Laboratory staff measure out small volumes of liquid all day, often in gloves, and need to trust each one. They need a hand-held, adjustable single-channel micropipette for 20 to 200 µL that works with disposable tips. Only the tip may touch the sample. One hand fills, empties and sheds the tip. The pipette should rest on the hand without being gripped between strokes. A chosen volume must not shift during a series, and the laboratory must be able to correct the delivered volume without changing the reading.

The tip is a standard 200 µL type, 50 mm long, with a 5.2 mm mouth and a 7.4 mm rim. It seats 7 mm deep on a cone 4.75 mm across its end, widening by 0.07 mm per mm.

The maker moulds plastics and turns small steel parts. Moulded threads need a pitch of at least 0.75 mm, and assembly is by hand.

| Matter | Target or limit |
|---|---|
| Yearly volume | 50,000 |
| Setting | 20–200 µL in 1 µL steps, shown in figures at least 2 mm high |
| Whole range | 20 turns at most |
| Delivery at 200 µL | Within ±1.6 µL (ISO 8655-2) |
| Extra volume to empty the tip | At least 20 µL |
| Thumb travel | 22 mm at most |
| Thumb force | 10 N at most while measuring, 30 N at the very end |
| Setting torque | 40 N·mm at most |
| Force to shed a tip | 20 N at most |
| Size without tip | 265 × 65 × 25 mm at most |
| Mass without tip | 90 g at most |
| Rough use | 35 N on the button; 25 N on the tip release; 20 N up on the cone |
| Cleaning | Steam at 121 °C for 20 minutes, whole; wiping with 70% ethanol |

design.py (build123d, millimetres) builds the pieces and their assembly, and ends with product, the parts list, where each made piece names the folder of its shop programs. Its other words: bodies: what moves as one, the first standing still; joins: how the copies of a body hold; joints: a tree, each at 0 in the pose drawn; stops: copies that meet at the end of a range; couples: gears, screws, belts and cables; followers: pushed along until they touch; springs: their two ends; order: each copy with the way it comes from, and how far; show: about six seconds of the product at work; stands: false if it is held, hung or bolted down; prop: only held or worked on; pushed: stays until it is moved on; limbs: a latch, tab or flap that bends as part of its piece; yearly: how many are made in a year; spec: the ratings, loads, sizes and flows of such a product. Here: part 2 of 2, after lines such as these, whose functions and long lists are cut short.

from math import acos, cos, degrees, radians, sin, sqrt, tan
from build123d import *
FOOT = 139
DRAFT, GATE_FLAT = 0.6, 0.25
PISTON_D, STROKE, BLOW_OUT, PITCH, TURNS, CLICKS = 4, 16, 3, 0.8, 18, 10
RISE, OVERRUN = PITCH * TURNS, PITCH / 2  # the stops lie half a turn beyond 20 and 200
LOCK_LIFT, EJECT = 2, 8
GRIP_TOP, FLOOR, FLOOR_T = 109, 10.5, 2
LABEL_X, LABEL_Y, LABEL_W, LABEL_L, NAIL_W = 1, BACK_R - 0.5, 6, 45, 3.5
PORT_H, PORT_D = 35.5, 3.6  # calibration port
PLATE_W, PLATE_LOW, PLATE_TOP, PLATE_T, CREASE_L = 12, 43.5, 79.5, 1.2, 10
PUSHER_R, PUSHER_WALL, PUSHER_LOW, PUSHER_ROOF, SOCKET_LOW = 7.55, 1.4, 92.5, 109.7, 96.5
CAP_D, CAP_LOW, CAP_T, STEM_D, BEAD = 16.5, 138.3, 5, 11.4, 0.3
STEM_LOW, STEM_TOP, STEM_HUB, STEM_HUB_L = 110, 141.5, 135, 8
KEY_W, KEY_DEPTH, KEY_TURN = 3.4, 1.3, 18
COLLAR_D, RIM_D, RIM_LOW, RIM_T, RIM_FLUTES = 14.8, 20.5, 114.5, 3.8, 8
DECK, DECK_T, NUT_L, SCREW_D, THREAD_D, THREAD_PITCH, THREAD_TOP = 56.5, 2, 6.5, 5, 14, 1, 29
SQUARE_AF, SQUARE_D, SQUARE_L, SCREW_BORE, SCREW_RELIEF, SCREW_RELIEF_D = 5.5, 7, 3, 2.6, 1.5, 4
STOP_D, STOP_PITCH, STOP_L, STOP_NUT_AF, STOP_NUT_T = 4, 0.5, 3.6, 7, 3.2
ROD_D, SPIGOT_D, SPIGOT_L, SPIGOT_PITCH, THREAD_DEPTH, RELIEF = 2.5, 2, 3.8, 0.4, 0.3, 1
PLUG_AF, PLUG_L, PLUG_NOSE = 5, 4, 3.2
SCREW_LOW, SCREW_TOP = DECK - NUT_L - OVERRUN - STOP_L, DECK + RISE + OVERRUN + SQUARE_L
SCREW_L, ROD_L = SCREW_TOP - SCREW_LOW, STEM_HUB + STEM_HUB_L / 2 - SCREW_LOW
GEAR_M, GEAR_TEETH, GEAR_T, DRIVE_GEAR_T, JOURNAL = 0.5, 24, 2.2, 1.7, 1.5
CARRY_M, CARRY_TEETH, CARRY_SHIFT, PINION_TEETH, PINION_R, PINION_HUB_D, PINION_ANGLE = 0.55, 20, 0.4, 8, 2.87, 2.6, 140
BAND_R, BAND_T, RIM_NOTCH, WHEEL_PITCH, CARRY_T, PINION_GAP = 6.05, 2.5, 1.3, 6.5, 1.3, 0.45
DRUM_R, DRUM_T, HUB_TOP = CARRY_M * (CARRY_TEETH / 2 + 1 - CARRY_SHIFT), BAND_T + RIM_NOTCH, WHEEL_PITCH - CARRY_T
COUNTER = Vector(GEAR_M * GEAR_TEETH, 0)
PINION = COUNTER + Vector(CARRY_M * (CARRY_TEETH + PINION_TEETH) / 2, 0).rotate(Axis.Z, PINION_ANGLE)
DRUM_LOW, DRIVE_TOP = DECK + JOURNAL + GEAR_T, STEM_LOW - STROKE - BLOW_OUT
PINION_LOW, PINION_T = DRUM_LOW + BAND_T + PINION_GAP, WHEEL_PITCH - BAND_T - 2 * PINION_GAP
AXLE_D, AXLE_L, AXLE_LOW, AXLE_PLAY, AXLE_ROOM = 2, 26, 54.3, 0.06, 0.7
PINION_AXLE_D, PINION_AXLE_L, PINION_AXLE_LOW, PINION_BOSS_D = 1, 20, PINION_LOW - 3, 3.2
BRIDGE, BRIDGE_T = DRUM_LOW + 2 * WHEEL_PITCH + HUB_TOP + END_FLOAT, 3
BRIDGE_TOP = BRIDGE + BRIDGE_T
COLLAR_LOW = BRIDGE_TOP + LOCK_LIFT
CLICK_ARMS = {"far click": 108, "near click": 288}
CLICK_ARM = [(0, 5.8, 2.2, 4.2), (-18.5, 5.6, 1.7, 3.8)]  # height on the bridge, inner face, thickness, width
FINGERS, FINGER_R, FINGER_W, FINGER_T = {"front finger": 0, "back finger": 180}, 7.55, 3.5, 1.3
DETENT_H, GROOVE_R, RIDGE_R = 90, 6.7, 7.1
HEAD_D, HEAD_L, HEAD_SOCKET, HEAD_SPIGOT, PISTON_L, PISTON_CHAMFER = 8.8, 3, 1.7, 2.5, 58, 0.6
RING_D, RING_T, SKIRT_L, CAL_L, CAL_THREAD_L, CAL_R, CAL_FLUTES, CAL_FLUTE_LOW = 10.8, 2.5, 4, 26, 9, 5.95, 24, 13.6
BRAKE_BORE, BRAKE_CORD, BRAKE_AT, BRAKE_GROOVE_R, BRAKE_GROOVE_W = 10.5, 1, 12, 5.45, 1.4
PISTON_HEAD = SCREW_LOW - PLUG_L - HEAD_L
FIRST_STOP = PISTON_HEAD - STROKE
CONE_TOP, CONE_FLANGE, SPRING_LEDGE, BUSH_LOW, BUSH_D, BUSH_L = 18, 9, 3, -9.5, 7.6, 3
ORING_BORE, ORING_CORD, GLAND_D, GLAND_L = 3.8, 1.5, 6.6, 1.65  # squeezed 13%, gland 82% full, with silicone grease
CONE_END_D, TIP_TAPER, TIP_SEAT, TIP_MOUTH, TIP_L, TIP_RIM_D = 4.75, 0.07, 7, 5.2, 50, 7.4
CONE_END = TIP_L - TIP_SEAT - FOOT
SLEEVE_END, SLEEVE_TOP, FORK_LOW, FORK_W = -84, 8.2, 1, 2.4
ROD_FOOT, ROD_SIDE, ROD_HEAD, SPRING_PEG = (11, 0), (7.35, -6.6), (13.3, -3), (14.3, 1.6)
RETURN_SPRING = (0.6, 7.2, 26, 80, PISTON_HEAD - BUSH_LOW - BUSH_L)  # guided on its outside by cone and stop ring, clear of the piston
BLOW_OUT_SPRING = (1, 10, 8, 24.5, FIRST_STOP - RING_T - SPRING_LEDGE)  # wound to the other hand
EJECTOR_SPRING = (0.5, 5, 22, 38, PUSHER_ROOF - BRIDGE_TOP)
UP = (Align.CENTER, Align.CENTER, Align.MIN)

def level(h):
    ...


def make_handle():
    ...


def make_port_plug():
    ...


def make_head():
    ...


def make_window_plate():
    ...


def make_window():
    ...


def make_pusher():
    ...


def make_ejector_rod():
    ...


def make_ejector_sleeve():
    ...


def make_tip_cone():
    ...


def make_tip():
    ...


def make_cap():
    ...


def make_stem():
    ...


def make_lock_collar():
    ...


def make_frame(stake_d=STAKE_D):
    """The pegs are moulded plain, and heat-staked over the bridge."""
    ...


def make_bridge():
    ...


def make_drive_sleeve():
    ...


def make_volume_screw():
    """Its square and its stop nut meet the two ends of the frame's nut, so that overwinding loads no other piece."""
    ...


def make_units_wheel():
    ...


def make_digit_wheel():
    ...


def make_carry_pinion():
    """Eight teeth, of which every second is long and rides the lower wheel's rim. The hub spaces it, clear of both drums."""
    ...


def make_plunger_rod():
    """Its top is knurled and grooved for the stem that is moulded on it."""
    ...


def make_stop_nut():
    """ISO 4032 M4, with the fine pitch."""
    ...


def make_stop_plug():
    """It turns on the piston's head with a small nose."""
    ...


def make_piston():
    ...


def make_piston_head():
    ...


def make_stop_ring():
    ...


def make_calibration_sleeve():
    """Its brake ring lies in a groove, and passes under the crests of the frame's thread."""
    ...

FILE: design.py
def make_seal_bush():
    with BuildPart() as bush:
        Cylinder(BUSH_D / 2, BUSH_L, align=UP)
        with Locations(level(BUSH_L)):
            CounterSinkHole(PISTON_D / 2 + 0.1, PISTON_D / 2 + 0.9, counter_sink_angle=70)
        split(bisect_by=Plane.YZ.offset(BUSH_D / 2 - GATE_FLAT), keep=Keep.BOTTOM)
    return bush.part


def make_o_ring(bore, cord):
    # Drawn as sold, before it is stretched and squeezed
    with BuildPart() as ring:
        Torus((bore + cord) / 2, cord / 2)
    return ring.part


def make_axle(d, length):
    with BuildPart() as axle:
        Cylinder(d / 2, length, align=UP)
        chamfer(axle.edges().filter_by(GeomType.CIRCLE), d / 10)
    return axle.part


def make_spring(wire, outer, coils, free, fitted):
    with BuildPart() as spring:
        Cylinder(outer / 2, fitted, align=UP)
        Hole(outer / 2 - wire)
    return spring.part


def at(h, where=(0, 0)):
    """A point of the product, h above the handle's foot."""
    return [*tuple(where)[:2], FOOT + h]


if __name__ == "__main__":
    turned = (0, 0, KEY_TURN)
    wheel, pinion = make_digit_wheel(), make_carry_pinion()
    assembly = Compound(children=[
        Location(at(0)) * make_handle(),  # Handle-1
        Location(at(PORT_H, (LABEL_X, LABEL_Y)), (-90, 0, 0)) * make_port_plug(),  # Port plug-1
        Location(at(0)) * make_head(),  # Head-1
        Location(at(0)) * make_window_plate(),  # Window plate-1
        Location(at(0)) * make_window(),  # Window-1
        Location(at(0)) * make_frame(),  # Frame-1
        Location(at(BRIDGE)) * make_bridge(),  # Bridge-1
        Location(at(DECK), turned) * make_drive_sleeve(),  # Drive sleeve-1
        Location(at(COLLAR_LOW), turned) * make_lock_collar(),  # Lock collar-1
        Location(at(SCREW_LOW), turned) * make_volume_screw(),  # Volume screw-1
        Location(at(SCREW_LOW + STOP_L - STOP_NUT_T)) * make_stop_nut(),  # Stop nut-1
        Location(at(SCREW_LOW), turned) * make_plunger_rod(),  # Plunger rod-1
        Location(at(SCREW_LOW - PLUG_L)) * make_stop_plug(),  # Stop plug-1
        Location(at(STEM_HUB), turned) * make_stem(),  # Button stem-1
        Location(at(CAP_LOW), turned) * make_cap(),  # Button cap-1
        Location(at(AXLE_LOW, COUNTER)) * make_axle(AXLE_D, AXLE_L),  # Wheel axle-1
        Location(at(PINION_AXLE_LOW, PINION)) * make_axle(PINION_AXLE_D, PINION_AXLE_L),  # Pinion axle-1
        Location(at(DRUM_LOW - GEAR_T, COUNTER)) * make_units_wheel(),  # Units wheel-1
        *[Location(at(DRUM_LOW - CARRY_T + k * WHEEL_PITCH, COUNTER)) * wheel for k in (1, 2)],  # Digit wheel
        *[Location(at(PINION_LOW + k * WHEEL_PITCH, PINION), (0, 0, PINION_ANGLE + 180)) * pinion for k in (0, 1)],  # Carry pinion
        Location(at(FIRST_STOP - SKIRT_L)) * make_calibration_sleeve(),  # Calibration sleeve-1
        Location(at(FIRST_STOP - SKIRT_L + BRAKE_AT)) * make_o_ring(BRAKE_BORE, BRAKE_CORD),  # Brake ring-1
        Location(at(FIRST_STOP - RING_T)) * make_stop_ring(),  # Stop ring-1
        Location(at(SPRING_LEDGE)) * make_spring(*BLOW_OUT_SPRING),  # Blow-out spring-1
        Location(at(PISTON_HEAD)) * make_piston_head(),  # Piston head-1
        Location(at(PISTON_HEAD + HEAD_SOCKET - PISTON_L)) * make_piston(),  # Piston-1
        Location(at(BUSH_LOW + BUSH_L)) * make_spring(*RETURN_SPRING),  # Return spring-1
        Location(at(BUSH_LOW)) * make_seal_bush(),  # Seal bush-1
        Location(at(BUSH_LOW - GLAND_L + ORING_CORD / 2)) * make_o_ring(ORING_BORE, ORING_CORD),  # O-ring-1
        Location(at(0)) * make_tip_cone(),  # Tip cone-1
        Location(at(0)) * make_ejector_rod(),  # Ejector rod-1
        Location(at(BRIDGE_TOP, SPRING_PEG)) * make_spring(*EJECTOR_SPRING),  # Ejector spring-1
        Location(at(0)) * make_pusher(),  # Ejector pusher-1
        Location(at(0)) * make_ejector_sleeve(),  # Ejector sleeve-1
        Location(at(-FOOT)) * make_tip(),  # Tip-1
    ])

WHITE, BLUE, BLACK, GREY = "#f1f0ec plastic", "#74c0ee plastic", "#17181a plastic", "#b9bcc0 plastic"
Z, DOWN = [0, 0, 1], [0, 0, -1]
TIP_GAP = FOOT + SLEEVE_END - TIP_L


def made(folder, material, finish, **more):
    return {"folder": folder, "material": material, "finish": finish, **more}


def thread(male, d, pitch, low, high):
    return {"male": male, "d": d, "pitch": pitch, "from": [0, 0, low], "to": [0, 0, high]}


def joint(name, kind, on, moves, h, where=(0, 0), **more):
    return {"name": name, "type": kind, "on": on, "moves": moves, "at": at(h, where), "axis": Z, **more}


def limb(name, angle, r, root, tip, swing):
    """An arm of the bridge at radius r, from its root to its tip, that swings outward."""
    out, way = Vector(1, 0).rotate(Axis.Z, angle), 1 if tip > root else -1
    box = (Rot(Z=angle) * Pos(r - 0.5, 0, (root + tip) / 2) * Box(4, 4.4, abs(tip - root) - 0.1)).bounding_box()
    return {"name": name, "of": "Bridge-1", "box": [box.min, box.max], "at": at(BRIDGE + root, out * r), "axis": out.rotate(Axis.Z, 90 * way), "range": [0, swing]}


def put(*copies, way=Z, travel=40, **more):
    return {"put": list(copies), "from": way, "travel": travel, **more}


def act(name, moved, grip_copy, where, by, curve, hold="Handle-1"):
    return {"act": name, "joint": moved, "from": curve[0][0], "to": curve[-1][0], "grip": grip_copy, "at": where, "hold": hold, "by": by, "curve": curve, "source": "worked"}


THUMB, RIM, PAD_AT = at(CAP_LOW + CAP_T), at(RIM_LOW + RIM_T / 2, (0, -RIM_D / 2)), at(112, (16, 0))
STROKE_BY, TAPER_BY = ["Return spring-1", ["O-ring-1", "Piston-1"]], ["Tip-1", "Tip cone-1"]
ACTS = [
    act("volume dial", "dial", "Button cap-1", at(CAP_LOW + 2, (0, -CAP_D / 2)), [*CLICK_ARMS, "Return spring-1"],
        [[0, 1], *[[-36 * k - a, torque] for k in range(CLICKS) for a, torque in ((7, 28), (18, 13), (31, -5), (36, 1))]]),
    act("push the collar down to lock", "lock", "Lock collar-1", RIM, [*FINGERS], [[0, 0.1], [-0.7, 4.3], [-1, 1], [-1.4, -1.6], [-LOCK_LIFT, 0]]),
    act("tip on", "tip", "Tip-1", at(CONE_END, (0, -3.2)), [TAPER_BY], [[TIP_SEAT + 1, 0], [0.6, 0.2], [0, 14]]),
    act("plunger first stop", "plunge", "Button cap-1", THUMB, STROKE_BY, [[0, 6], [-STROKE, 8.4]]),
    act("release the plunger to fill", "plunge", "Button cap-1", THUMB, STROKE_BY, [[-STROKE, -6.6], [0, -4.2]]),
    act("plunger blow-out", "plunge", "Button cap-1", THUMB, [*STROKE_BY, "Blow-out spring-1"], [[0.5 - STROKE, 8.3], [-STROKE, 8.4], [-STROKE - 0.1, 19], [-STROKE - BLOW_OUT, 24]]),
    act("tip eject", "eject", "Ejector pusher-1", PAD_AT, ["Ejector spring-1", TAPER_BY], [[0, 2.7], [-TIP_GAP, 4.1], [-TIP_GAP - 0.1, 14], [-TIP_GAP - 0.6, 4.3], [-EJECT, 4.9]]),
    act("pull the collar up to unlock", "lock", "Lock collar-1", RIM, [*FINGERS], [[-LOCK_LIFT, 0.1], [-1.3, 4.3], [-1, 1], [-0.6, -1.6], [0, 0]]),
]

product = {
    "name": "Adjustable micropipette, 20 to 200 microlitres",
    "yearly": 50000,
    "pieces": {
        "Handle": made("handle", "PP", WHITE),
        "Port plug": made("port_plug", "silicone", WHITE),
        "Head": made("head", "PP", BLUE),
        "Window plate": made("window_plate", "PC", WHITE),
        "Window": made("window", "PC", "#2a2c30 clear plastic"),
        "Frame": made("frame", "PPS-GF40", BLACK, set=True, threads=[thread(False, THREAD_D, THREAD_PITCH, FLOOR + FLOOR_T, THREAD_TOP), thread(False, SCREW_D, PITCH, DECK - NUT_L, DECK)]),
        "Bridge": made("bridge", "PEI", BLACK),
        "Drive sleeve": made("drive_sleeve", "PVDF", BLACK),
        "Lock collar": made("lock_collar", "PVDF", WHITE),
        "Volume screw": made("volume_screw", "stainless steel 303", "stainless steel",
                             threads=[thread(True, SCREW_D, PITCH, STOP_L, SCREW_L - SQUARE_L - SCREW_RELIEF), thread(True, STOP_D, STOP_PITCH, 0, STOP_L - RELIEF)]),
        "Stop nut": {"bought": f"ISO4032 M{STOP_D}x{STOP_PITCH}", "finish": "stainless steel"},
        "Plunger rod": made("plunger_rod", "stainless steel 303", "stainless steel", threads=[thread(True, SPIGOT_D, SPIGOT_PITCH, -SPIGOT_L, -RELIEF)]),
        "Stop plug": made("stop_plug", "stainless steel 303", "stainless steel", threads=[thread(False, SPIGOT_D, SPIGOT_PITCH, 0, PLUG_L)]),
        "Button stem": made("button_stem", "PP", WHITE),
        "Button cap": made("button_cap", "PP", BLUE),
        # The axles are ground pins like those of the standard, but longer than its preferred lengths
        "Wheel axle": {"bought": f"ISO2338 {AXLE_D}x{AXLE_L}", "finish": "stainless steel"},
        "Pinion axle": {"bought": f"ISO2338 {PINION_AXLE_D}x{PINION_AXLE_L}", "finish": "stainless steel"},
        "Units wheel": made("units_wheel", "PVDF", BLACK),
        "Digit wheel": made("digit_wheel", "PVDF", BLACK),
        "Carry pinion": made("carry_pinion", "PVDF", BLACK),
        "Calibration sleeve": made("calibration_sleeve", "PVDF", GREY, threads=[thread(True, THREAD_D, THREAD_PITCH, 0, CAL_THREAD_L)]),
        "Brake ring": {"bought": f"ORING {BRAKE_BORE}x{BRAKE_CORD}", "material": "rubber EPDM", "finish": "black rubber"},
        "Stop ring": made("stop_ring", "PVDF", WHITE),
        "Blow-out spring": made("blow_out_spring", "stainless steel 304", "stainless steel"),
        "Piston head": made("piston_head", "PVDF", WHITE),
        "Piston": made("piston", "stainless steel 316", "stainless steel"),
        "Return spring": made("return_spring", "stainless steel 304", "stainless steel"),
        "Seal bush": made("seal_bush", "PVDF", WHITE),
        "O-ring": {"bought": f"ORING {ORING_BORE}x{ORING_CORD}", "material": "rubber FKM", "finish": "black rubber"},
        "Tip cone": made("tip_cone", "PPS-GF40", BLACK, threads=[thread(True, THREAD_D, THREAD_PITCH, FLOOR + 1, CONE_TOP)]),
        "Ejector rod": made("ejector_rod", "stainless steel 304", "stainless steel"),
        "Ejector spring": made("ejector_spring", "stainless steel 304", "stainless steel"),
        "Ejector pusher": made("ejector_pusher", "PP", BLUE),
        "Ejector sleeve": made("ejector_sleeve", "PP", WHITE),
        "Tip": {"bought": "pipette tip 200 microlitres", "material": "PP medical", "finish": "#dfe8cc clear plastic", "grams": 0.3, "prop": True},
    },
    "bodies": {
        "frame": ["Handle-1"], "drive": ["Drive sleeve-1"], "collar": ["Lock collar-1"], "screw": ["Volume screw-1", "Stop nut-1"], "calibrator": ["Calibration sleeve-1", "Brake ring-1"],
        "plunger": ["Plunger rod-1", "Stop plug-1", "Button stem-1", "Button cap-1"], "piston": ["Piston-1", "Piston head-1"], "ring": ["Stop ring-1"],
        "units": ["Units wheel-1"], "tens": ["Digit wheel-1"], "hundreds": ["Digit wheel-2"], "low pinion": ["Carry pinion-1"], "high pinion": ["Carry pinion-2"],
        "ejector": ["Ejector rod-1", "Ejector pusher-1", "Ejector sleeve-1"], "tip": ["Tip-1"],
    },
    "joins": [  # the axles are shut in between blind holes of frame and bridge
        ["Head-1", "Handle-1", "snap"], ["Window plate-1", "Head-1", "snap"], ["Frame-1", "Bridge-1", "stake"], ["Port plug-1", "Handle-1", "snap"],
        ["Window-1", "Window plate-1", "weld"],  # ultrasonic, drawn with its energy director melted down
        ["Stop plug-1", "Plunger rod-1", "glue"], ["Stop nut-1", "Volume screw-1", "glue"],  # both are screwed to a shoulder, and the glue is thread locker
        ["Button cap-1", "Button stem-1", "snap"], ["Piston head-1", "Piston-1", "overmould"], ["Button stem-1", "Plunger rod-1", "overmould"],
        ["Ejector pusher-1", "Ejector rod-1", "snap"], ["Ejector sleeve-1", "Ejector rod-1", "snap"],
    ],
    "joints": [
        joint("dial", "hinge", "frame", "drive", DECK, range=[-360 * TURNS - 180, 180], after={"lock": 0}, holds_by=["Bridge-1", "Drive sleeve-1"]),
        joint("lock", "slide", "drive", "collar", DETENT_H, range=[-LOCK_LIFT, 0], holds_by=["Bridge-1", "Lock collar-1"]),
        joint("volume", "slide", "drive", "screw", SCREW_TOP, range=[-RISE - OVERRUN, OVERRUN]),
        # Plunge and piston have these ranges at 200 microlitres; each turn down shortens them by one pitch
        joint("plunge", "slide", "screw", "plunger", SCREW_LOW, range=[-STROKE - BLOW_OUT, 0], holds_by=["Piston head-1", "Stop plug-1"]),
        joint("piston", "slide", "frame", "piston", BUSH_LOW, range=[-STROKE - BLOW_OUT, 0]),
        joint("calibration", "screw", "frame", "calibrator", FIRST_STOP, pitch=THREAD_PITCH, range=[-360, 360], holds_by=["Brake ring-1", "Frame-1"]),
        joint("blow-out", "slide", "calibrator", "ring", FIRST_STOP, range=[-BLOW_OUT, 0]),
        joint("units", "hinge", "frame", "units", DRUM_LOW, COUNTER),
        joint("first carry", "hinge", "frame", "low pinion", DRUM_LOW + DRUM_T, PINION),
        joint("tens", "hinge", "frame", "tens", DRUM_LOW + WHEEL_PITCH, COUNTER),
        joint("second carry", "hinge", "frame", "high pinion", DRUM_LOW + DRUM_T + WHEEL_PITCH, PINION),
        joint("hundreds", "hinge", "frame", "hundreds", DRUM_LOW + 2 * WHEEL_PITCH, COUNTER),
        joint("eject", "slide", "frame", "ejector", FLOOR, ROD_FOOT, range=[-EJECT, 0]),
        joint("tip", "slide", "frame", "tip", CONE_END, axis=DOWN, range=[0, TIP_SEAT + 1], loose=True, holds_by=["Tip-1", "Tip cone-1"]),
    ],
    "stops": [
        {"joint": "volume", "at": OVERRUN, "between": ["Stop nut-1", "Frame-1"]},
        {"joint": "volume", "at": -RISE - OVERRUN, "between": ["Volume screw-1", "Frame-1"]},
        {"joint": "lock", "at": -LOCK_LIFT, "between": ["Lock collar-1", "Bridge-1"]},
        {"joint": "lock", "at": 0, "between": ["Lock collar-1", "front finger"]},
        {"joint": "plunge", "at": 0, "between": ["Stop plug-1", "Volume screw-1"]},
        {"joint": "plunge", "at": -STROKE - BLOW_OUT, "between": ["Button stem-1", "Drive sleeve-1"]},
        {"joint": "calibration", "at": -360, "between": ["Calibration sleeve-1", "Tip cone-1"]},
        {"joint": "calibration", "at": 360, "between": ["Calibration sleeve-1", "Frame-1"]},
        {"joint": "blow-out", "at": 0, "between": ["Stop ring-1", "Calibration sleeve-1"]},
        {"joint": "eject", "at": 0, "between": ["Ejector rod-1", "Frame-1"]},
        {"joint": "eject", "at": -EJECT, "between": ["Ejector pusher-1", "Head-1"]},
    ],
    "couples": [
        {"follows": "volume", "drive": "dial", "ratio": PITCH / 360, "between": ["Volume screw-1", "Frame-1"]},
        {"follows": "units", "drive": "dial", "ratio": -1, "between": ["Units wheel-1", "Drive sleeve-1"]},
        {"follows": "hundreds", "drive": "second carry", "ratio": -PINION_TEETH / CARRY_TEETH, "between": ["Digit wheel-2", "Carry pinion-2"]},
    ],
    "followers": [
        {"joint": "piston", "between": ["Piston head-1", "Stop plug-1"], "toward": 1},
        {"joint": "blow-out", "between": ["Stop ring-1", "Piston head-1", "Calibration sleeve-1"], "toward": 1},
        {"joint": "first carry", "between": ["Carry pinion-1", "Units wheel-1"], "pushed": True},
        {"joint": "tens", "between": ["Digit wheel-1", "Carry pinion-1"], "pushed": True},  # in constant mesh, 8 to 20, like the hundreds
        {"joint": "second carry", "between": ["Carry pinion-2", "Digit wheel-1"], "pushed": True},
        *[{"joint": finger, "between": [finger, "Lock collar-1"], "toward": -1} for finger in FINGERS],
        *[{"joint": arm, "between": [arm, "Drive sleeve-1"], "toward": -1} for arm in CLICK_ARMS],
    ],
    "limbs": [
        *[limb(name, angle, FINGER_R + FINGER_T / 2, BRIDGE_T, DETENT_H - BRIDGE + 3, 3.5) for name, angle in FINGERS.items()],
        *[limb(name, angle, CLICK_ARM[0][1] + CLICK_ARM[0][2] / 2, 0, CLICK_ARM[1][0] - 1, 4.5) for name, angle in CLICK_ARMS.items()],
    ],
    "springs": [
        {"copy": "Return spring-1", "from": ["frame", at(BUSH_LOW + BUSH_L)], "to": ["piston", at(PISTON_HEAD)]},
        {"copy": "Blow-out spring-1", "from": ["frame", at(SPRING_LEDGE)], "to": ["ring", at(FIRST_STOP - RING_T)]},
        {"copy": "Ejector spring-1", "from": ["frame", at(BRIDGE_TOP, SPRING_PEG)], "to": ["ejector", at(PUSHER_ROOF, SPRING_PEG)]},
    ],
    "order": [
        put("Handle-1"),
        {"group": "works", "steps": [
            put("Frame-1"), put("Volume screw-1"), put("Stop nut-1", way=DOWN), put("Drive sleeve-1", travel=30), put("Wheel axle-1", "Pinion axle-1"), put("Units wheel-1"),
            put("Carry pinion-1"), put("Digit wheel-1"), put("Carry pinion-2"), put("Digit wheel-2"), put("Bridge-1"),
            put("Ejector rod-1", way=[0, -1, 0], travel=20)]},
        put("@works", travel=115),
        {"put": ["Head-1"], "path": [[7, 0, 0], [0, 0, 80]]},
        {"group": "pane", "steps": [put("Window plate-1"), put("Window-1", way=[-1, 0, 0], travel=10)]},
        put("@pane", way=[1, 0, 0], travel=10, turn={"at": at(PLATE_TOP, (19.8, 0)), "axis": [0, -1, 0], "angle": 12}),  # toe first
        put("Ejector spring-1"), put("Ejector pusher-1"), put("Lock collar-1"),
        {"group": "rod", "steps": [put("Plunger rod-1"), put("Button stem-1")]},
        put("@rod", travel=80), put("Stop plug-1", way=DOWN, travel=50), put("Button cap-1", travel=10),
        {"group": "calibrator", "steps": [put("Calibration sleeve-1"), put("Brake ring-1", travel=15)]},
        put("@calibrator", way=DOWN, travel=50),
        {"group": "cylinder", "steps": [
            put("Tip cone-1"), put("O-ring-1"), put("Seal bush-1"), put("Blow-out spring-1"), put("Stop ring-1"), put("Return spring-1", travel=60),
            {"group": "piston", "steps": [put("Piston-1"), put("Piston head-1", travel=10)]},
            put("@piston", travel=65)]},
        put("@cylinder", way=DOWN, travel=50),
        put("Ejector sleeve-1", way=DOWN, travel=115), put("Port plug-1", way=[0, 1, 0], travel=10), put("Tip-1", way=DOWN, travel=10),
    ],
    "show": [
        {"move": {"lock": -LOCK_LIFT}, "seconds": 0.3}, {"move": {"plunge": -STROKE}, "seconds": 0.8}, {"move": {"plunge": 0}, "seconds": 0.8},
        {"move": {"plunge": -STROKE - BLOW_OUT}, "seconds": 0.9}, {"move": {"plunge": 0}, "seconds": 0.5},
        {"move": {"eject": -TIP_GAP}, "seconds": 0.3}, {"move": {"eject": -EJECT, "tip": TIP_SEAT + 1}, "seconds": 0.2}, {"move": {"eject": 0}, "seconds": 0.4},
        {"move": {"lock": 0}, "seconds": 0.3}, {"move": {"dial": -1080}, "seconds": 1.6},
    ],
    "stands": False,
    "spec": {
        "size": [59, 22, 239], "grams": 77,
        "mates": [["Tip cone-1", "tip cone 200"]],
        "wetted": ["Tip-1", "Tip cone-1"], "meets": ["water", "ethanol", "autoclave"], "range_c": [4, 121],
        "work": [{"drive": "plunge", "by": "finger", "out": "piston", "travel": STROKE + BLOW_OUT}, {"drive": "dial", "by": "finger", "out": "volume", "travel": RISE + 2 * OVERRUN}],
        "loads": [{"joint": "plunge", "newtons": 35}, {"joint": "eject", "newtons": 25}, {"joint": "dial", "newton_metres": 0.04},
                  {"on": "Head-1", "newtons": 35, "way": Z, "at": at(113, (-20, 0))}, {"on": "Tip cone-1", "newtons": 20, "way": Z, "at": at(CONE_END)}],
        "flows": [{"of": "air", "bar": 0.05, "in": at(CONE_END + 1), "out": at(PISTON_HEAD + HEAD_SOCKET - PISTON_L - 2), "bore": 2}],
        "acts": ACTS,
    },
}
